People who work from home want a desk that looks like furniture: a wooden writing desk with shallow drawers, in a naturally dark wood, finished on all sides because it may stand in the middle of a room. The user sits at a long side. The front must be smooth, with nothing for sleeves or knees to catch. A laptop and paper go in the drawers; the socket strip and its leads stay out of sight, but within reach. The desk is delivered flat and finished by the buyer. It lives in heated rooms at 30 to 65 % humidity.

We are a medium-sized furniture maker with sawing, planing, CNC routing, turning, veneering, pressing, upholstery and spraying. Outside firms supply metalwork, glass, plastics, castings and fittings.

| Need | Target or limit |
|---|---|
| Volume | 1,000 a year |
| Worktop | 1,050–1,350 × 700–900 mm |
| Height | 740 ± 20 mm |
| Chair pushed in | armrests 640 mm high; 900 mm free between legs |
| Load on top | 100 kg spread; front edge sags 4 mm at most |
| Sideways push at top edge | 250 N |
| Each drawer | laptop 320 × 230 × 20 mm, or A4 paper; 2.5 kg |
| Force to open a drawer | 30 N at most |
| Socket strip | 350 × 60 mm, 65 mm high with plugs in; 2.5 kg |
| Strip's mains plug | 40 × 50 mm, must pass |
| Mass | 36 kg at most |
| Carton | 1,450 × 1,300 × 160 mm at most |
| Buyer's assembly | one hand tool, 20 minutes |
| Step where a leg meets the frame | 0.5 mm at most |
| Works cost | €480 at most |

# The design

**What the brief loads and limits**

I work to 1,200 N spread on the top and a 300 N sideways push, a fifth above the brief. Each drawer and the cable space get 30 N. A hard tug on an open drawer is taken as 200 N.

The chair's armrests and the desk's height leave little between them. With the top at 750 mm, everything below it must fit in 110 mm: worktop, drawers and whatever carries them.

**A top that hardly moves**

A solid walnut top is the obvious choice. Across 800 mm, at about 0.25 % per point of wood moisture and a seasonal swing of four points, it would move 8 mm. It would need sliding fixings, and wide walnut is dear. I use 18 mm MDF, veneered in walnut on both faces, with solid walnut lippings 35 mm wide. It hardly moves, so plain screws from below can hold it. A 25 mm panel would add over 4 kg and break the mass limit.

**Length from the drawers, depth from the plugs**

The laptop needs 320 mm inside. Two 15 mm drawer sides and two 12.7 mm slides bring that to 375 mm, and I make each opening 401 mm. Two openings, a 50 mm post and room at each end for a divider and a corner joint need about 1,160 mm of desk. I take 1,200.

Depth adds up from the front. The drawer, pressed in, ends 463 mm behind the front apron's face. Then come 93 mm to lift a socket strip through, 120 mm of tray, a 32 mm flange, a 60 mm gap for plugs and the 30 mm rear apron. With 1 mm overhang at each side, that makes 800 mm.

**Keeping the front edge straight**

The aprons are walnut, 75 × 30 mm. The drawer openings take the upper 45 mm of the front one and leave a 30 mm strip with a quarter-round section. Under half the top's load, spread over 1,018 mm, that strip alone would sag about 17 mm. Even with the front half of the top helping, it would sag 6 or 7 mm.

A walnut strip that keeps to 4 mm by itself would be at least 42 mm deep. Under a top at 750 mm it would clear the armrests by 5 mm at most. A stock steel tube, 25 × 25 × 3 mm, hides behind the strip instead. It is over eight times as stiff as the strip (4.1 against 0.49 × 10⁹ N·mm²). Together they sag 600 × 1,018³ × 5 / (384 × 4.6 × 10⁹) = 1.8 mm.

A 2 mm wall would do for that, with 2.2 mm. But people will sit on the front edge, and 1,200 N on its middle would stress the thinner tube to about 217 MPa, while its S235 steel yields at 235. With the 3 mm wall it is about 174 MPa, for 0.5 kg more.

Four beech dividers, 22 × 45 mm, run from front to rear. Their front ends rest on the tube. They carry the top, the drawer slides and the tray. Beech holds screws well and costs less than walnut where nobody looks.

**Legs that come off and still stand square**

Glued legs would make the carton 750 mm high. Legs on plates under the top would load short screws in MDF at every push. So each leg bolts into the corner of the frame.

A beech block crosses each corner at 45 degrees, with a tenon in each apron. Two M8 bolts pass through it into threaded inserts in a diagonal flat on the leg. Between block and flat there is a 2 mm gap, so the whole pull presses the leg's two square shoulders onto the apron ends. These stop and align the leg.

I set 4 Nm, because the insert in walnut is the limit and not the bolt. That gives 4 / (0.2 × 0.008) = 2.5 kN a bolt, and 2 × 2.5 / √2 = 3.5 kN on each shoulder. The tenon bears on 6 × 74 mm, so 8 MPa even if the glue took nothing. A 28 mm washer presses the block at 4.7 MPa. Of the 65 mm bolt, 18 mm engages.

A 300 N push puts 75 N on each foot, or 52 Nm at the joint. The bolts' pull lies 31 mm above the joint's lower edge, so the clamp resists tipping with about 110 Nm. Wood crushes at such an edge before that, so the true margin is smaller and needs a test.

The leg tapers from 60 to 37 mm and widens at the top in a 30 mm cove. The aprons' lower edges have the same 30 mm round, so the line runs on across the seam. A 0.5 mm chamfer on the apron's outer end edges hides small steps.

**A drawer with nothing to hold**

Knobs catch sleeves. A finger scoop 20 mm deep would take half of a 42 mm front and let dust in. I buy push-to-open ball slides, 450 mm long. The user presses the front in by 3 mm, and the slide throws the drawer out far enough to grip. It stops at 320 mm.

The front is 398 × 42 mm, with 1.5 mm of gap all round. Inside, the drawer measures 345 × 413 × 33 mm. Walnut fronts lock into beech sides; the bottom is 9 mm plywood glued into grooves, which keeps the box square.

**A place for the socket strip**

The tray is folded 1.2 mm steel, which does not mind a warm charger. It hangs under the dividers and ends level with the aprons. Behind each drawer its front is cut away, 390 mm wide, with 71 mm of height above a hemmed kerb. The strip goes in from below with its plugs in. Leads leave over the rear wall, where 45 mm is free, and drop through the 60 mm gap.

The rear apron has no opening, so a lead to a laptop on the top would have to climb its outside, in plain view if the desk stands in the middle of a room. It comes up through the top instead, by a 34 mm outlet behind the left drawer. A black steel ring lies flush with the veneer and covers the cut MDF. The outlet is over the gap and not over the tray, so that a spilt drink does not fall straight onto the strip. It could still run down the lead into the tray. So the lead must first hang in a loop in the gap, lower than the tray's flange, where the drink drips off. The buyer's instructions must show this loop, and a clip inside the rear apron, below the flange, must hold it. The clip isn't in the model yet.

**Making a thousand a year**

This volume does not pay for moulds or press tools.

- Panel, lippings, aprons and drawer boards are sawn and routed; most holes are drilled in jigs. The openings in the front apron are cut from its top edge, which gives square corners.
- The legs are turned from five-sided blanks, then their shoulders and the outer sides of the cove are routed. Grain runs along the leg.
- The tray is laser-cut and folded, and the tube sawn and drilled. Both are powder-coated.
- Slides, inserts, bolts, washers, dowels, screws, felt pads and the outlet ring are bought.

Walnut is sanded and lacquered after gluing.

**Order of assembly**

1. Screw the tube to the front apron, while no divider is in the driver's way.
2. Add the dividers with their slide channels, then the side aprons with their corner blocks, then the rear apron.
3. Glue the lippings to the panel, sand them flush, and screw the top on from below. Glue the outlet ring into the lacquered top.
4. Screw on the tray. Glue up the drawers, fit their rails and push them in.
5. Drive the inserts into the legs and stick on the pads.
6. The buyer bolts on four legs with one hexagon key.

**Check against the brief**

| Target | Verdict |
|---|---|
| Volume | Not shown: no process needs moulds or press tools, but lathe and router hours for 4,000 legs a year must be worked out |
| Worktop, height | Met: 1,200 × 800 mm, 750 mm high |
| Chair | Met: 657 mm under aprons and tray; 1,018 mm between legs at their widest |
| Top load, sag | To be tested: the beam sum gives 1.8 mm at 1,200 N, but leaves out any give at the tube's screws |
| Sideways push | To be tested |
| Drawer contents | Met: 345 × 413 × 33 mm inside, 299 mm of it clear of the top when open; 2.5 kg on slides rated for 25 kg a pair |
| Opening force | To be tested: it depends on the slide's ejector spring |
| Socket strip | Met: the tray's mouth is 390 mm wide and 71 mm high, with 93 mm in front of it. It is 557 mm in from the front edge, within arm's reach of someone who bends down in front, and eight screws share the 2.5 kg |
| Mains plug | Met: 45 mm over the wall, 60 mm behind |
| Mass | Met: about 33 kg (panel 11, walnut 10, other wood 6, steel 6) |
| Carton | Met: frame 1,200 × 800 × 93 mm, four legs beside it 360 mm wide |
| Buyer's assembly | One tool: met, with eight bolts. Time, and how near buyers come to 4 Nm with a plain key: to be tested |
| Step at seams | To be tested: over the seasonal four points the apron's lower edge moves 75 × 0.25 % × 4 = 0.75 mm against the leg, so aprons sized at either end of that swing could miss the limit. They must be quarter-sawn and sized at mid-season moisture, which halves the step, then tried |
| Humidity | Drawer fronts: met, 42 × 0.25 % × 4 = 0.4 mm in a 1.5 mm gap. Leg joints: to be tested after a dry spell, as the blocks shrink under the bolts |
| Works cost | Not costed. Veneered panel, hidden beech, stock tube and bought slides serve it, but work times and suppliers' prices must be added up against €480 before release |

**What I accept, and what stays open**

- With all 1,200 N on the middle of the front edge, the rail would sag 5.7 mm or more. The desk is not rated for someone sitting there. People will do so all the same, and so far only the tube is worked out for it. The model still has 4 mm screws between tube and apron, which may be too weak. Before release, the load on each screw and what the walnut round it can bear must be worked out for a seated person, and tube and screws tried on a desk loaded there.
- About three fifths of each leg blank becomes waste. Ears glued to a square shaft would save walnut, but put glue lines through the visible shoulders.
- To change an upright plug, the user must draw the strip out.
- The outlet in the top passes the thin end of a charger's lead, but no mains plug. The lead of a lamp on the top still hangs down outside the rear apron. That misses the brief's hidden leads, so the outlet must become an oblong that passes the 40 × 50 mm plug.
- If the buyer leaves no loop in the lead below the outlet, a spilt drink can run along it to the socket strip. I don't accept this one: it stays open until the clip is drawn and tried with a spill.

design.py (build123d, millimetres) builds the pieces and their assembly, and ends with product, the parts list, where each made piece names the folder of its shop programs. Its other words: bodies: what moves as one, the first standing still; joins: how the copies of a body hold; joints: a tree, each at 0 in the pose drawn; holds_by: the pair that keeps a setting, or hand, or load; order: each copy with the way it comes from, and how far; show: about six seconds of the product at work; carries: the load of its use; yearly: how many are made in a year; spec: the ratings, loads, sizes and flows of such a product.

FILE: design.py
"""Walnut writing desk with two push-to-open drawers, a cable tray and bolt-on legs."""
from math import sqrt

from build123d import *


width, depth, height = 1200, 800, 750
ease, fine_ease, seam_break = 1.5, 1, 0.5
glue_fit = 0.2

# Top: a veneered panel in solid lippings
top_t, overhang = 18, 1
lipping_w, flush_stock = 35, 0.3  # dowelled at the corners, and sanded flush with the veneer after gluing
tongue_t, tongue_l, tongue_r, tongue_short = 6, 8, 6.5, 16
panel_l, panel_w = width - 2 * lipping_w, depth - 2 * lipping_w
panel_groove = tongue_l + 0.5
under = height - top_t

# Aprons: their round lower edge carries on the round of the legs
apron_h = 75
apron_t = 30
notch_w, notch_h, post_w = 401, 45, 50
drawer_x = (post_w + notch_w) / 2
drawer_xs = (-drawer_x, drawer_x)

# Legs
leg_r, foot_r, foot_round, cove_r = apron_t, 18.5, 2, 30
pad_d, pad_t = 32, 2
leg_l = under - pad_t
neck_z = leg_l - apron_h - cove_r
shoulder = leg_r + cove_r  # from the leg's axis to the seam
head_plan = [(-leg_r, -leg_r), (shoulder, -leg_r), (shoulder, 0), (0, shoulder), (-leg_r, shoulder)]
head_flat = shoulder / sqrt(2)  # diagonal face for the inserts
corner_r = leg_r + overhang
leg_x, leg_y = width / 2 - corner_r, depth / 2 - corner_r
long_apron_l, side_apron_l = 2 * (leg_x - shoulder), 2 * (leg_y - shoulder)

# Fasteners
screw_d, pilot_d, clear_d, sink_d = 4, 2.8, 4.5, 8.5
bore_d, bore_rise = 11, 0.5  # a drilled counterbore, and the height of its cone over the countersink
head_drop = sink_d / 2 - screw_d  # a countersunk head lies this far under its rim
top_screw_l, block_screw_l = 50, 35
tube_screw_l, tray_screw_l, channel_screw_l, rail_screw_l = 45, 20, 16, 12  # pan heads, DIN 7996
top_bite, top_pilot, apron_pilot, pan_pilot, rail_pilot = 13.5, 14, 24, 22, 11.5
dowel_d, dowel_l, dowel_hole, dowel_zs = 8, 40, 22, (-11, -34)
bolt_d, bolt_l, bolt_hole_d, bolt_zs = 8, 65, 10, (-28, -59)  # ISO 4762, M8 x 1.25, tightened to 4 Nm: 2.5 kN a bolt
insert_d, insert_l, insert_hole_d, insert_hole, insert_lead_d = 13, 40, 11, 41, 14
washer_t, washer_ds, lock_t, lock_ds = 3, (9, 28), 2, (8.1, 14.8)  # ISO 7094 and DIN 127, for M8

# Corner blocks: a tenon at each end is housed in the apron, and takes the pull of the bolts
block_t, block_h = 40, 74
block_near = head_flat + 2  # the gap lets the bolts pull the shoulders tight
block_far = block_near + block_t
tenon_from, tenon_to, tenon_depth = 76, 102, 6  # along the apron, from the leg's axis
block_screw_at, block_screw_zs = (tenon_from + tenon_to) / 2, (-20, -54)
block_grip, block_top_x = 12, 22

# Dividers, and the stiffener, which runs from block to block and has two screws beyond each notch
divider_t, divider_h, divider_l = 22, notch_h, 2 * leg_y
divider_xs = [x + side * (notch_w + divider_t) / 2 for x in drawer_xs for side in (-1, 1)]
divider_top_ys = (-330, 0, 330)
tube, tube_wall, tube_r, tube_l = 25, 3, 4.5, 2 * (leg_x - tenon_to - 1)
tube_xs, tube_z = [side * x for side in (-1, 1) for x in (100, 330, 438, 458)], -divider_h - tube / 2

tray_l, tray_w, tray_h, tray_flange = 2 * divider_xs[-1] + divider_t, 140, apron_h - divider_h, 32
tray_t, tray_bend_r, tray_corner_r = 1.2, 1.5, 2
hem_l, hem_r = 8, tray_t / 2
lead_gap = 60  # to the rear apron: it passes a mains plug
tray_y, tray_screw_ys, screw_slot = leg_y - lead_gap - tray_flange - tray_w / 2, (-83, 83), (8, 5)
mouth_l, kerb_y, kerb_relief = 390, -50, 3  # an open mouth behind each drawer, with a hemmed kerb
tie_slot, tie_xs, tie_ys = (10, 3), (-100, 100), (44, 56)  # cable ties relieve the leads
tie_slots = [(x + along, y) for x in drawer_xs for along in tie_xs for y in tie_ys]

# Outlet for leads to the top: a ring flush with the veneer, behind the tray's flange
outlet_ds, outlet_l, outlet_rim_t = (34, 40, 46), 16, 2  # bore, sleeve and rim
outlet_at = (drawer_xs[0], leg_y - lead_gap + outlet_ds[1] / 2 + 1)

# Drawers
gap = 1.5
front_l, front_h = notch_w - 2 * gap, notch_h - 2 * gap
lip_t, lock_slot, lock_tongue = 6, 6, 8  # lock joint
front_t = lip_t + lock_slot + lock_tongue
slide_l, slide_h, slide_t, slide_web = 450, 35, 12.7, 1.2  # side-mounted ball slides, in the standard 12.7 mm space
stroke, push, slide_xs = 320, 3, (48, 240, 400)  # pushed in by `push`, a slide unlatches and throws its drawer out
channel_t, channel_room, rail_t, rail_h, rail_room = 11, 25, 9.5, 24, 16
ball_d, ball_play, ball_rows = 5, 0.05, [(side * 13, 7) for side in (-1, 1)]
slide_back = push + 1  # behind the front's lip
slide_y, slide_z = lip_t + slide_back - apron_t - leg_y, -notch_h / 2
side_l, side_t, back_in, housing, play = slide_back + slide_l, 15, 12, 5, 0.5
box_w = notch_w - 2 * slide_t
inner_w = box_w - 2 * side_t
back_y = lip_t + side_l - back_in  # from the drawer's face to the rear of its back
inner_l = back_y - side_t - front_t
back_l = inner_w + 2 * housing
side_housings = [(lock_slot - glue_fit, lock_tongue + glue_fit), (side_l - back_in - side_t - glue_fit, side_t + glue_fit)]  # start, width
bottom_t, bottom_rebate = 9, 4
bottom_l, bottom_w = inner_w + 2 * (housing - play), inner_l + 2 * (housing - play)
bottom_groove = bottom_t - bottom_rebate + glue_fit


def seats(way, points):
    """Mouths of holes that open toward `way`."""
    return [Plane(point, z_dir=way).location for point in points]


def turned(angle, places):
    return [Rot(0, 0, angle) * place for place in places]


def apron_pilots(length):
    x = length / 2 + shoulder - block_screw_at
    return seats((0, 1, 0), [(side * x, 0, z) for side in (-1, 1) for z in block_screw_zs])


def apron_housings(length):
    """Where each housing starts along x, and its width; the wall toward the leg bears, and the glue's room lies at the other."""
    x, wide = length / 2 + shoulder - tenon_from, tenon_to - tenon_from + glue_fit
    return [(-x, wide), (x - wide, wide)]


def side_pilots(hand):
    """`hand` is 1 for the left drawer side and -1 for the right."""
    return seats((0, 0, -1), [(hand * (slide_back + x), front_h / 2, 0) for x in slide_xs])


# Where the frame's pieces stand; the corners run anticlockwise from the front left
corners = [Location((sx * leg_x, sy * leg_y, under), 90 * k) for k, (sx, sy) in enumerate([(-1, -1), (1, -1), (1, 1), (-1, 1)])]
block_places = [corner * Rot(0, 0, -45) for corner in corners]
divider_places = [Pos(x, 0, under) for x in divider_xs]

# Holes, each in its own piece's coordinates
top_seat_z = top_bite - top_screw_l - head_drop
long_lipping_dowels = seats((0, 1, 0), [(side * (width - lipping_w) / 2, lipping_w, top_t / 2) for side in (-1, 1)])
short_lipping_dowels = [seat for end in (-1, 1) for seat in seats((end, 0, 0), [(end * panel_w / 2, lipping_w / 2, top_t / 2)])]
insert_seats = turned(-45, seats((0, 1, 0), [(0, head_flat, leg_l + z) for z in bolt_zs]))
apron_dowels = seats((0, 1, 0), [(x, 0, z) for x in divider_xs for z in dowel_zs])
apron_tube_pilots = seats((0, 1, 0), [(x, 0, tube_z) for x in tube_xs])
block_bolts = seats((0, 1, 0), [(0, block_far, z) for z in bolt_zs])
block_screws = turned(45, seats((0, 1, 0), [(block_screw_at, block_grip, z) for z in block_screw_zs])
                      + seats((1, 0, 0), [(block_grip, block_screw_at, z) for z in block_screw_zs]))
block_top_screws = seats((0, 0, -1), [(side * block_top_x, block_near + block_t / 2, top_seat_z) for side in (-1, 1)])
divider_top_screws = seats((0, 0, -1), [(0, y, top_seat_z) for y in divider_top_ys])
divider_dowels = [seat for end in (-1, 1) for seat in seats((0, end, 0), [(0, end * leg_y, z) for z in dowel_zs])]
divider_slide_pilots = seats((1, 0, 0), [(divider_t / 2, slide_y + x, slide_z) for x in slide_xs])
divider_tray_pilots = seats((0, 0, -1), [(0, tray_y + y, -divider_h) for y in tray_screw_ys])
channel_screws = seats((0, 0, 1), [(x, 0, slide_web) for x in slide_xs])
rail_screws = seats((0, 0, -1), [(x, 0, slide_t - slide_web) for x in slide_xs])
tube_screws = seats((0, 1, 0), [(x, tube / 2, 0) for x in tube_xs])
tray_screws = seats((0, 0, -1), [(x, y, tray_h - tray_t) for x in divider_xs for y in tray_screw_ys])
top_screws = ([place * seat for place in divider_places for seat in divider_top_screws]
              + [place * seat for place in block_places for seat in block_top_screws])
panel_pilots = [(seat.position.X, seat.position.Y) for seat in top_screws]


def make_top_panel():
    with BuildPart() as panel:
        Box(panel_l, panel_w, top_t, align=(Align.CENTER, Align.CENTER, Align.MIN))
        with BuildSketch(Plane.XY.offset(top_t / 2)):
            Rectangle(panel_l, panel_w)
            Rectangle(panel_l - 2 * panel_groove, panel_w - 2 * panel_groove, mode=Mode.SUBTRACT)
        extrude(amount=tongue_t / 2, both=True, mode=Mode.SUBTRACT)
        with Locations(*panel_pilots):
            Hole(pilot_d / 2, top_pilot)
        with Locations((*outlet_at, top_t)):
            Hole((outlet_ds[1] + glue_fit) / 2, 2 * top_t)
            Hole((outlet_ds[2] + glue_fit) / 2, outlet_rim_t)
    return panel.part


def make_long_lipping():
    with BuildPart() as lipping:
        with BuildSketch() as plan:
            Rectangle(width, lipping_w, align=(Align.CENTER, Align.MIN))
            fillet(plan.vertices().group_by(Axis.Y)[0], corner_r)
        extrude(amount=top_t)
        outer_edges = lipping.edges().filter_by(Plane.XY).filter_by_position(Axis.Y, -1, lipping_w - 1)
        fillet(outer_edges, ease)
        with BuildSketch(Plane.XY.offset(top_t / 2)) as tongue:
            with Locations((0, lipping_w)):
                Rectangle(panel_l - 2 * tongue_short, 2 * tongue_l)
                Rectangle(panel_l, tongue_l, align=(Align.CENTER, Align.MAX))
            fillet(tongue.vertices().group_by(Axis.Y)[1].sort_by(Axis.X)[1:3], tongue_r)
        extrude(amount=(tongue_t - glue_fit) / 2, both=True)
        with Locations(*long_lipping_dowels):
            Hole(dowel_d / 2, dowel_hole)
    return lipping.part


def make_short_lipping():
    with BuildPart() as lipping:
        Box(panel_w, lipping_w, top_t, align=(Align.CENTER, Align.MIN, Align.MIN))
        fillet(lipping.edges().filter_by(Axis.X).group_by(Axis.Y)[0], ease)
        with Locations((0, lipping_w, top_t / 2)):
            Box(panel_w, tongue_l, tongue_t - glue_fit, align=(Align.CENTER, Align.MIN, Align.CENTER))
        with Locations(*short_lipping_dowels):
            Hole(dowel_d / 2, dowel_hole)
    return lipping.part


def apron_section(high):
    """Inner face on x = 0, lower edge on y = 0."""
    with BuildSketch() as section:
        Rectangle(apron_t, high, align=(Align.MAX, Align.MIN))
        with Locations((0, apron_t)):
            Rectangle(apron_t, apron_t, align=Align.MAX, mode=Mode.SUBTRACT)
            Circle(apron_t)
        split(bisect_by=Plane.YZ, keep=Keep.BOTTOM)
    return section.sketch


def make_leg():
    """The apron's section sweeps round each cove into the round of the leg; inside, the cove is turned."""
    with BuildPart() as wing:
        with BuildSketch(Plane.YZ.offset(shoulder)):
            with Locations((0, leg_l - apron_h)):
                add(apron_section(apron_h + cove_r))
        revolve(axis=Axis((shoulder, 0, neck_z), (0, -1, 0)), revolution_arc=90)
        split(bisect_by=Plane.YZ)
        split(bisect_by=Plane.XY.offset(leg_l), keep=Keep.BOTTOM)
    with BuildPart() as leg:
        with BuildSketch(Plane.XZ.shift_origin((0, 0, neck_z))):
            Rectangle(shoulder, leg_l - neck_z, align=Align.MIN)
            with Locations((shoulder, 0)):
                Circle(cove_r, mode=Mode.SUBTRACT)
        revolve(axis=Axis.Z, revolution_arc=90)
        split(bisect_by=Plane(insert_seats[0]), keep=Keep.BOTTOM)
        add(wing.part)
        mirror(wing.part, Plane((0, 0, 0), z_dir=(1, -1, 0)))
        with BuildSketch(Plane.XY.offset(neck_z)):
            Circle(leg_r)
            Rectangle(leg_r, leg_r, align=Align.MAX, mode=Mode.INTERSECT)
        extrude(amount=leg_l - neck_z)
        outer_rim = leg.edges().group_by(Axis.Z)[-1].sort_by(Axis((0, 0, 0), (1, 1, 0)))[:3]
        fillet(outer_rim, ease)
        Cone(foot_r, leg_r, neck_z, align=(Align.CENTER, Align.CENTER, Align.MIN))
        fillet(leg.edges().sort_by(Axis.Z)[0], foot_round)
        with Locations(*insert_seats):
            CounterSinkHole(insert_hole_d / 2, insert_lead_d / 2, insert_hole, 90)
    return leg.part


def apron(length):
    """Inner face on y = 0, top edge on z = 0."""
    with BuildPart() as rail:
        with BuildSketch(Plane.YZ):
            with Locations((0, -apron_h)):
                add(apron_section(apron_h))
        extrude(amount=length / 2, both=True)
        seams = [e for e in rail.edges().filter_by(Plane.YZ) if e.center().Y < -1 and e.center().Z < -1]
        chamfer(seams, seam_break)
        for x, wide in apron_housings(length):
            with Locations((x, 0, 0)):
                Box(wide, tenon_depth, apron_h, align=(Align.MIN, Align.MAX, Align.MAX), mode=Mode.SUBTRACT)
        with Locations(*apron_pilots(length)):
            Hole(pilot_d / 2, apron_pilot)
    return rail.part


def make_side_apron():
    return apron(side_apron_l)


def make_front_apron():
    with BuildPart() as rail:
        add(apron(long_apron_l))
        with Locations(*[(x, 0, 0) for x in drawer_xs]):
            Box(notch_w, 3 * apron_t, 2 * notch_h, mode=Mode.SUBTRACT)
        with BuildSketch(Plane.XZ.offset(apron_t - seam_break)):
            with Locations(*[(x, 0) for x in drawer_xs]):
                Rectangle(notch_w, 2 * notch_h)
        extrude(amount=2 * seam_break, taper=-45, mode=Mode.SUBTRACT)
        with Locations(*apron_dowels):
            Hole(dowel_d / 2, dowel_hole)
        with Locations(*apron_tube_pilots):
            Hole(pilot_d / 2, pan_pilot)
    return rail.part


def make_rear_apron():
    with BuildPart() as rail:
        add(apron(long_apron_l))
        with Locations(*apron_dowels):
            Hole(dowel_d / 2, dowel_hole)
    return rail.part


def sunk_screw_holes(deep):
    CounterSinkHole(clear_d / 2, sink_d / 2, deep, 90)
    with Locations((0, 0, bore_rise)):
        CounterSinkHole(clear_d / 2, bore_d / 2, deep, 118)


def make_corner_block():
    """The origin is on the leg's axis, and y runs along the diagonal; the plan is drawn square to the aprons."""
    end = [(block_near * sqrt(2), 0), (tenon_from, 0), (tenon_from, -tenon_depth), (tenon_to, -tenon_depth), (tenon_to, block_far * sqrt(2) - tenon_to)]
    with BuildPart() as block:
        with BuildSketch(Plane.XY.rotated((0, 0, 45))):
            Polygon(*end, *[(y, x) for x, y in reversed(end)], align=None)
        extrude(amount=-block_h)
        with Locations(*block_bolts):
            Hole(bolt_hole_d / 2, block_t)
        with Locations(*block_screws, *block_top_screws):
            sunk_screw_holes(block_h)
    return block.part


def make_divider():
    with BuildPart() as divider:
        Box(divider_t, divider_l, divider_h, align=(Align.CENTER, Align.CENTER, Align.MAX))
        with Locations(*divider_dowels):
            Hole(dowel_d / 2, dowel_hole)
        with Locations(*divider_top_screws):
            sunk_screw_holes(divider_h)
        with Locations(*divider_slide_pilots):
            Hole(pilot_d / 2, divider_t)
        with Locations(*divider_tray_pilots):
            Hole(pilot_d / 2, pan_pilot)
    return divider.part


def make_stiffener():
    with BuildPart() as stiffener:
        with BuildSketch(Plane.YZ):
            RectangleRounded(tube, tube, tube_r)
            RectangleRounded(tube - 2 * tube_wall, tube - 2 * tube_wall, tube_r - tube_wall, mode=Mode.SUBTRACT)
        extrude(amount=tube_l / 2, both=True)
        with Locations(*tube_screws):
            Hole(clear_d / 2, tube)
    return stiffener.part


def make_cable_tray():
    """A hat section with hemmed flanges, its front cut away between the dividers; the floor's underside is on z = 0."""
    wall, edge = tray_w / 2, tray_w / 2 + tray_flange - hem_l
    with BuildSketch() as hem:
        SlotOverall(2 * hem_l, 2 * (hem_r + tray_t))
        SlotOverall(2 * (hem_l - tray_t), 2 * hem_r, mode=Mode.SUBTRACT)
        split(bisect_by=Plane.YZ)
    with BuildPart() as tray:
        with BuildSketch(Plane.YZ) as hat:
            Polygon((0, 0), (wall, 0), (wall, tray_h - tray_t), (edge, tray_h - tray_t), (edge, tray_h),
                    (wall - tray_t, tray_h), (wall - tray_t, tray_t), (0, tray_t), align=None)
            for point, radius in (((wall, 0), tray_bend_r + tray_t), ((wall - tray_t, tray_t), tray_bend_r),
                                  ((wall, tray_h - tray_t), tray_bend_r), ((wall - tray_t, tray_h), tray_bend_r + tray_t)):
                fillet(hat.vertices().sort_by_distance(point)[0], radius)
            with Locations((edge, tray_h - tray_t - hem_r)):
                add(hem.sketch)
            mirror(about=Plane.YZ)
        extrude(amount=tray_l / 2, both=True)
        with BuildSketch():
            with Locations(*[(x, kerb_y + hem_l) for x in drawer_xs]):
                Rectangle(mouth_l, tray_w, align=(Align.CENTER, Align.MAX))
                with GridLocations(mouth_l - kerb_relief, 0, 2, 1):
                    Circle(kerb_relief / 2)
        extrude(amount=tray_h, mode=Mode.SUBTRACT)
        with BuildSketch(*[Plane.YZ.offset(x) for x in drawer_xs]):
            with Locations(Location((kerb_y + hem_l, tray_t + hem_r), 180)):
                add(hem.sketch)
        extrude(amount=mouth_l / 2 - kerb_relief, both=True)
        hem_corners = [e for e in tray.edges().filter_by(Axis.Z) if e.length < 2 * tray_t and e.center().Z > tray_t]
        fillet(hem_corners, tray_corner_r)
        with BuildSketch():
            with Locations(*tie_slots):
                SlotOverall(*tie_slot)
            with Locations(*[(x, y) for x in divider_xs for y in tray_screw_ys]):
                SlotOverall(*screw_slot, rotation=90)
        extrude(amount=tray_h, mode=Mode.SUBTRACT)
    return tray.part


def make_drawer_front():
    """Like the other drawer boards it lies flat, inner face up, lower edge on y = 0."""
    board = (Align.CENTER, Align.MIN, Align.MIN)
    with BuildPart() as front:
        Box(front_l, front_h, lip_t, align=board)
        fillet(front.edges().group_by(Axis.Z)[0], fine_ease)
        Box(inner_w, front_h, front_t, align=board)
        with Locations((0, 0, lip_t + lock_slot)):
            Box(back_l - 2 * glue_fit, front_h, lock_tongue, align=board)
        with Locations((0, bottom_rebate, front_t - housing)):
            Box(front_l, bottom_groove, housing, align=board, mode=Mode.SUBTRACT)
    return front.part


def make_left_drawer_side():
    with BuildPart() as side:
        Box(side_l, front_h, side_t, align=Align.MIN)
        for x, wide in side_housings:
            with Locations((x, 0, side_t - housing)):
                Box(wide, front_h, housing, align=Align.MIN, mode=Mode.SUBTRACT)
        with Locations((0, bottom_rebate, side_t - housing)):
            Box(side_l, bottom_groove, housing, align=Align.MIN, mode=Mode.SUBTRACT)
        with Locations(*side_pilots(1)):
            Hole(pilot_d / 2, rail_pilot)
    return side.part


def make_right_drawer_side():
    return mirror(make_left_drawer_side(), Plane.YZ)


def make_drawer_back():
    board = (Align.CENTER, Align.MIN, Align.MIN)
    with BuildPart() as back:
        Box(back_l, front_h, side_t, align=board)
        with Locations((0, bottom_rebate, side_t - housing)):
            Box(back_l, bottom_groove, housing, align=board, mode=Mode.SUBTRACT)
    return back.part


def make_drawer_bottom():
    with BuildPart() as bottom:
        with BuildSketch():
            Rectangle(bottom_l - 2 * housing, bottom_w - 2 * housing)
        extrude(amount=bottom_rebate)
        with BuildSketch(Plane.XY.offset(bottom_rebate)):
            Rectangle(bottom_l, bottom_w)
        extrude(amount=bottom_t - bottom_rebate)
    return bottom.part


def make_slide_channel():
    """The front end is on x = 0, and the face that is screwed to the divider on z = 0."""
    with BuildPart() as channel:
        with BuildSketch(Plane.YZ):
            Rectangle(slide_h, channel_t, align=(Align.CENTER, Align.MIN))
            with Locations((0, slide_web)):
                Rectangle(channel_room, channel_t, align=(Align.CENTER, Align.MIN), mode=Mode.SUBTRACT)
            with Locations(*ball_rows):
                Circle(ball_d / 2)
        extrude(amount=slide_l)
        with Locations(*channel_screws):
            Hole(clear_d / 2, slide_web)
    return channel.part


def make_slide_rail():
    with BuildPart() as rail:
        with BuildSketch(Plane.YZ):
            with Locations((0, slide_t)):
                Rectangle(rail_h, rail_t, align=(Align.CENTER, Align.MAX))
            with Locations((0, slide_t - slide_web)):
                Rectangle(rail_room, rail_t, align=(Align.CENTER, Align.MAX), mode=Mode.SUBTRACT)
            with Locations(*ball_rows):
                Circle(ball_d / 2 + ball_play, mode=Mode.SUBTRACT)
        extrude(amount=slide_l)
        with Locations(*rail_screws):
            Hole(clear_d / 2, slide_web)
    return rail.part


def revolved(*profile):
    """A bought part, from its half section (r, z)."""
    with BuildPart() as part:
        with BuildSketch(Plane.XZ):
            Polygon(*profile, align=None)
        revolve(axis=Axis.Z)
    return part.part


def make_ring(bore, outside, thick):
    return revolved((bore / 2, 0), (outside / 2, 0), (outside / 2, thick), (bore / 2, thick))


def make_lead_outlet():
    """The rim's upper face is on z = 0."""
    bore, sleeve, rim = [d / 2 for d in outlet_ds]
    return revolved((bore, fine_ease - outlet_l), (bore + fine_ease, -outlet_l), (sleeve, -outlet_l), (sleeve, -outlet_rim_t),
                    (rim, -outlet_rim_t), (rim, 0), (bore + fine_ease, 0), (bore, -fine_ease))


def make_wood_screw(length):
    r = screw_d / 2
    return revolved((0, -length), (r, 5 - length), (r, -r), (2 * r, 0), (0, 0))


def make_pan_screw(length):
    r = screw_d / 2
    return revolved((0, -length), (r, 4 - length), (r, 0), (2 * r, 0), (2 * r, 1.5), (r, 2.8), (0, 2.8))

def make_leg_bolt():
    r, head_r, key = bolt_d / 2, 6.5, 6
    with BuildPart() as bolt:
        add(revolved((0, -bolt_l), (r, -bolt_l), (r, 0), (head_r, 0), (head_r, bolt_d), (0, bolt_d)))
        with BuildSketch(Plane.XY.offset(bolt_d)):
            RegularPolygon(key / 2, 6, major_radius=False)
        extrude(amount=-r, mode=Mode.SUBTRACT)
    return bolt.part


def make_dowel():
    r, z = dowel_d / 2 - 0.025, dowel_l / 2
    return revolved((0, -z), (r - 1, -z), (r, 1 - z), (r, z - 1), (r - 1, z), (0, z))


if __name__ == "__main__":
    long_lipping, short_lipping, side_apron = make_long_lipping(), make_short_lipping(), make_side_apron()
    leg, block, divider = make_leg(), make_corner_block(), make_divider()
    front, left_side, right_side = make_drawer_front(), make_left_drawer_side(), make_right_drawer_side()
    back, bottom, channel, rail = make_drawer_back(), make_drawer_bottom(), make_slide_channel(), make_slide_rail()
    top_screw, block_screw = map(make_wood_screw, (top_screw_l, block_screw_l))
    tube_screw, tray_screw, channel_screw, rail_screw = map(make_pan_screw, (tube_screw_l, tray_screw_l, channel_screw_l, rail_screw_l))
    dowel, bolt = make_dowel(), make_leg_bolt()
    insert, pad = make_ring(bolt_d, insert_d, insert_l), make_ring(0, pad_d, pad_t)
    washer, lock_washer = make_ring(*washer_ds, washer_t), make_ring(*lock_ds, lock_t)

    sunk = Pos(0, 0, -head_drop)
    long_edges = [Rot(0, 0, a) * Pos(0, -depth / 2, under) for a in (0, 180)]
    feet = [corner * Pos(0, 0, -leg_l) for corner in corners]
    bolts = [place * seat for place in block_places for seat in block_bolts]
    slides = [Plane((x + side * notch_w / 2, slide_y, under + slide_z), (0, 1, 0), (-side, 0, 0)).location for x in drawer_xs for side in (-1, 1)]
    tube_place = Pos(0, tube / 2 - leg_y, under + tube_z)

    tray_place = Pos(0, tray_y, under - divider_h - tray_h)
    drawers = [Pos(x, -leg_y - apron_t, under - notch_h + gap) for x in drawer_xs]

    assembly = Compound(children=[
        Pos(0, 0, under) * make_top_panel(),  # Top panel-1
        *[place * long_lipping for place in long_edges],  # Long lipping
        *[Rot(0, 0, a) * Pos(0, -width / 2, under) * short_lipping for a in (-90, 90)],  # Short lipping
        Pos(*outlet_at, height) * make_lead_outlet(),  # Lead outlet-1
        Pos(0, -leg_y, under) * make_front_apron(),  # Front apron-1
        Location((0, leg_y, under), 180) * make_rear_apron(),  # Rear apron-1
        *[Rot(0, 0, a) * Pos(0, -leg_x, under) * side_apron for a in (-90, 90)],  # Side apron
        *[place * block for place in block_places],  # Corner block
        *[place * seat * sunk * block_screw for place in block_places for seat in block_screws],  # Block screw
        *[place * divider for place in divider_places],  # Divider
        *[place * seat * dowel for place in divider_places for seat in divider_dowels],  # Dowel
        *[place * seat * dowel for place in long_edges for seat in long_lipping_dowels],  # Dowel
        *[place * channel for place in slides],  # Slide channel
        *[place * seat * channel_screw for place in slides for seat in channel_screws],  # Channel screw
        tube_place * make_stiffener(),  # Stiffener-1
        *[tube_place * seat * tube_screw for seat in tube_screws],  # Stiffener screw
        *[seat * sunk * top_screw for seat in top_screws],  # Top screw
        tray_place * make_cable_tray(),  # Cable tray-1
        *[tray_place * seat * tray_screw for seat in tray_screws],  # Tray screw
        *[foot * leg for foot in feet],  # Leg
        *[foot * Pos(0, 0, -pad_t) * pad for foot in feet],  # Floor pad
        *[foot * seat * Pos(0, 0, -insert_l) * insert for foot in feet for seat in insert_seats],  # Insert
        *[seat * washer for seat in bolts],  # Washer
        *[seat * Pos(0, 0, washer_t) * lock_washer for seat in bolts],  # Lock washer
        *[seat * Pos(0, 0, washer_t + lock_t) * bolt for seat in bolts],  # Leg bolt
        *[drawer * Rot(-90, 0, 180) * front for drawer in drawers],  # Drawer front
        *[drawer * Plane.YZ.location * Pos(lip_t, 0, -box_w / 2) * left_side for drawer in drawers],  # Left drawer side
        *[drawer * Plane((box_w / 2, lip_t, 0), (0, -1, 0), (-1, 0, 0)).location * right_side for drawer in drawers],  # Right drawer side
        *[drawer * Pos(0, back_y, 0) * Rot(90, 0, 0) * back for drawer in drawers],  # Drawer back
        *[drawer * Pos(0, front_t + inner_l / 2, 0) * bottom for drawer in drawers],  # Drawer bottom
        *[place * rail for place in slides],  # Slide rail
        *[place * seat * rail_screw for place in slides for seat in rail_screws],  # Rail screw
    ])


def copies(name, numbers):
    return [f"{name}-{n}" for n in numbers]


def first(name, count):
    return copies(name, range(1, count + 1))


def put(names, way, travel=60):
    return {"put": [names] if isinstance(names, str) else names, "from": way, "travel": travel}


def made(name, material, finish=None):
    return {name: {"folder": name.lower().replace(" ", "_"), "material": material, "finish": finish or material}}


def pan_screw(length):
    return {"bought": f"pan-head wood screw DIN 7996 {screw_d} x {length}", "material": "steel", "finish": "zinc steel",
            "threads": [{"male": True, "d": screw_d, "pitch": -1.8, "from": [0, 0, 0], "to": [0, 0, -length]}]}


LEFT, RIGHT, FRONT, REAR, BELOW, ABOVE = [-1, 0, 0], [1, 0, 0], [0, -1, 0], [0, 1, 0], [0, 0, -1], [0, 0, 1]
hands = {1: "left", 2: "right"}
inward = {1: [1, 1, 0], 2: [-1, 1, 0], 3: [-1, -1, 0], 4: [1, -1, 0]}  # from each corner
block_aprons = {1: ("Front apron-1", "Side apron-1"), 2: ("Side apron-2", "Front apron-1"),
                3: ("Rear apron-1", "Side apron-2"), 4: ("Side apron-1", "Rear apron-1")}
drawer_boards = ("Drawer front", "Left drawer side", "Right drawer side", "Drawer back", "Drawer bottom")
front_dowels = copies("Dowel", [n for n in range(1, 17) if n % 4 in (1, 2)])
rear_dowels = copies("Dowel", [n for n in range(1, 17) if n % 4 in (3, 0)])
lipping_corners = {"Dowel-17": (1, 1), "Dowel-18": (1, 2), "Dowel-19": (2, 2), "Dowel-20": (2, 1)}  # long and short lipping
slide = {"bought": f"push-to-open ball-bearing drawer slide {slide_h} x {slide_t} x {slide_l}, travel {stroke}, 25 kg a pair, with stops and release tab",
         "material": "steel", "finish": "zinc steel"}


def slide_screws(name, n):
    return copies(name, range(3 * n - 2, 3 * n + 1))


def divider_steps(n):
    way = RIGHT if n % 2 else LEFT
    return [{"group": f"guide {n}", "steps": [{"put": [f"Divider-{n}"]}, put(f"Slide channel-{n}", way), put(slide_screws("Channel screw", n), way)]},
            put(f"@guide {n}", REAR)]


def side_steps(n, blocks, screws, way):
    return [{"group": f"side {n}", "steps": [{"put": [f"Side apron-{n}"]}, put(copies("Corner block", blocks), way), put(copies("Block screw", screws), way)]},
            put(f"@side {n}", REAR)]


def drawer_steps(n):
    rails = [step for k, way in ((2 * n - 1, LEFT), (2 * n, RIGHT)) for step in (put(f"Slide rail-{k}", way), put(slide_screws("Rail screw", k), way))]
    return [{"group": f"drawer {n}", "steps": [{"put": [f"Drawer bottom-{n}"]}, put(f"Drawer front-{n}", FRONT), put(f"Drawer back-{n}", REAR),
                                               put(f"Left drawer side-{n}", LEFT), put(f"Right drawer side-{n}", RIGHT), *rails]},
            put(f"@drawer {n}", FRONT, side_l + 20)]


def leg_steps(n):
    pair, way = (2 * n - 1, 2 * n), inward[n]
    return [{"group": f"leg {n}", "steps": [{"put": [f"Leg-{n}"]}, put(copies("Insert", pair), way), put(f"Floor pad-{n}", BELOW)]},
            put(f"@leg {n}", [-v for v in way], 100),
            *[{"put": copies(name, pair), "path": [[v * out / sqrt(2) for v in way], [0, 0, -apron_h]]}
              for name, out in (("Washer", 10), ("Lock washer", 10), ("Leg bolt", bolt_l + 1))]]


product = {
    "name": "Walnut writing desk with two drawers",
    "yearly": 1000,
    "pieces": {
        **made("Top panel", "MDF", "walnut"), **made("Long lipping", "walnut"), **made("Short lipping", "walnut"),
        **made("Leg", "walnut"), **made("Front apron", "walnut"), **made("Rear apron", "walnut"), **made("Side apron", "walnut"),
        **made("Corner block", "beech"), **made("Divider", "beech"),
        **made("Stiffener", "mild steel S235", "black paint"), **made("Cable tray", "steel DC01", "black paint"),
        **made("Drawer front", "walnut"), **made("Left drawer side", "beech"), **made("Right drawer side", "beech"),
        **made("Drawer back", "beech"), **made("Drawer bottom", "plywood"),
        "Top screw": {"bought": f"WOOD {screw_d}x{top_screw_l}"},
        "Block screw": {"bought": f"WOOD {screw_d}x{block_screw_l}"},
        "Stiffener screw": pan_screw(tube_screw_l), "Tray screw": pan_screw(tray_screw_l),
        "Channel screw": pan_screw(channel_screw_l), "Rail screw": pan_screw(rail_screw_l),
        "Slide channel": {**slide, "grams": 220}, "Slide rail": {**slide, "grams": 130},
        "Leg bolt": {"bought": f"ISO4762 M{bolt_d}x{bolt_l}", "finish": "zinc steel"},
        "Washer": {"bought": "timber washer ISO 7094 for M8", "material": "steel", "finish": "zinc steel"},
        "Lock washer": {"bought": "spring lock washer DIN 127 for M8", "material": "spring steel", "finish": "zinc steel"},
        "Insert": {"bought": f"screw-in threaded insert for wood M{bolt_d}, {insert_d} x {insert_l}", "material": "steel", "finish": "zinc steel",
                   "threads": [{"male": True, "d": insert_d, "pitch": -3, "from": [0, 0, insert_l], "to": [0, 0, 0]},
                               {"male": False, "d": bolt_d, "pitch": 1.25, "from": [0, 0, insert_l], "to": [0, 0, 0]}]},
        "Dowel": {"bought": f"fluted beech dowel {dowel_d} x {dowel_l}", "material": "beech", "finish": "beech"},
        "Floor pad": {"bought": f"self-adhesive felt pad {pad_d} x {pad_t}", "material": "felt", "finish": "#b08c64 felt"},
        "Lead outlet": {"bought": f"flush cable outlet ring for a {outlet_ds[1]} mm hole, bore {outlet_ds[0]}, rim {outlet_ds[2]} x {outlet_rim_t}",
                        "material": "steel", "finish": "black paint"},
    },
    "bodies": {
        "frame": ["Top panel-1"],
        **{f"{hand} drawer": [f"{name}-{n}" for name in drawer_boards] + copies("Slide rail", (2 * n - 1, 2 * n))
           + slide_screws("Rail screw", 2 * n - 1) + slide_screws("Rail screw", 2 * n) for n, hand in hands.items()},
    },
    "joins": [
        *[[lipping, "Top panel-1", "glue"] for lipping in first("Long lipping", 2) + first("Short lipping", 2)],
        ["Lead outlet-1", "Top panel-1", "glue"],
        *[[name, lipping, "glue"] for name, (n, k) in lipping_corners.items() for lipping in (f"Long lipping-{n}", f"Short lipping-{k}")],
        *[[f"Corner block-{n}", rail, "glue"] for n, rails in block_aprons.items() for rail in rails],
        *[[name, f"Divider-{k // 4 + 1}", "glue"] for k, name in enumerate(first("Dowel", 16))],
        *[[name, "Front apron-1", "glue"] for name in front_dowels],
        *[[name, "Rear apron-1", "glue"] for name in rear_dowels],
        *[[f"Floor pad-{n}", f"Leg-{n}", "glue"] for n in inward],  # by its own adhesive
        *[[f"{end}-{n}", f"{side}-{n}", "glue"] for n in hands for end in ("Drawer front", "Drawer back") for side in ("Left drawer side", "Right drawer side")],
        *[[f"Drawer bottom-{n}", f"{board}-{n}", "glue"] for n in hands for board in drawer_boards[:4]],
    ],
    "joints": [
        {"name": f"{hand} pull", "type": "slide", "on": "frame", "moves": f"{hand} drawer", "at": [drawer_xs[n - 1], slide_y + slide_l / 2, under + slide_z],
         "axis": FRONT, "range": [-push, stroke], "holds_by": [f"Slide channel-{2 * n}", f"Slide rail-{2 * n}"]} for n, hand in hands.items()
    ],
    "order": [
        # the stiffener goes on first, while no divider stands in the driver's way
        {"put": ["Front apron-1"]}, put("Stiffener-1", REAR), put(first("Stiffener screw", len(tube_xs)), REAR), put(front_dowels, REAR),
        *[step for n in range(1, 5) for step in divider_steps(n)],
        *side_steps(1, (1, 4), (3, 4, 13, 14), RIGHT), *side_steps(2, (2, 3), (5, 6, 11, 12), LEFT),
        put(rear_dowels, REAR), put("Rear apron-1", REAR),
        put(copies("Block screw", (1, 2, 7, 8)), REAR), put(copies("Block screw", (9, 10, 15, 16)), FRONT),
        {"group": "top", "steps": [{"put": ["Top panel-1"]}, put("Short lipping-1", LEFT), put("Short lipping-2", RIGHT),
                                   put(copies("Dowel", (17, 18)), FRONT), put("Long lipping-1", FRONT),
                                   put(copies("Dowel", (19, 20)), REAR), put("Long lipping-2", REAR)]},
        put("@top", ABOVE), put(first("Top screw", len(top_screws)), BELOW, 100),
        put("Lead outlet-1", ABOVE),
        put("Cable tray-1", BELOW), put(first("Tray screw", len(tray_screws)), BELOW),
        *[step for n in hands for step in drawer_steps(n)],
        *[step for n in inward for step in leg_steps(n)],
    ],
    "show": [
        {"move": {"left pull": -push}, "seconds": 0.3}, {"move": {"left pull": stroke}, "seconds": 1.3},
        {"move": {"right pull": -push}, "seconds": 0.3}, {"move": {"right pull": stroke}, "seconds": 1.3},
        {"move": {"left pull": -push}, "seconds": 1.2}, {"move": {"left pull": 0}, "seconds": 0.2},
        {"move": {"right pull": -push}, "seconds": 1.2}, {"move": {"right pull": 0}, "seconds": 0.2},
    ],
    "carries": [{"on": ["Top panel-1"], "newtons": 1200}, {"on": ["Cable tray-1"], "newtons": 30},
                *[{"on": [f"Drawer bottom-{n}"], "newtons": 30} for n in hands]],
    "spec": {"size": [width, depth, height], "grams": 33000,
             "loads": [{"joint": "left pull", "newtons": 200},  # the two drawers are alike
                       {"on": "Short lipping-1", "newtons": 300, "way": RIGHT, "at": [-width / 2, 0, height - top_t / 2]}]},
}
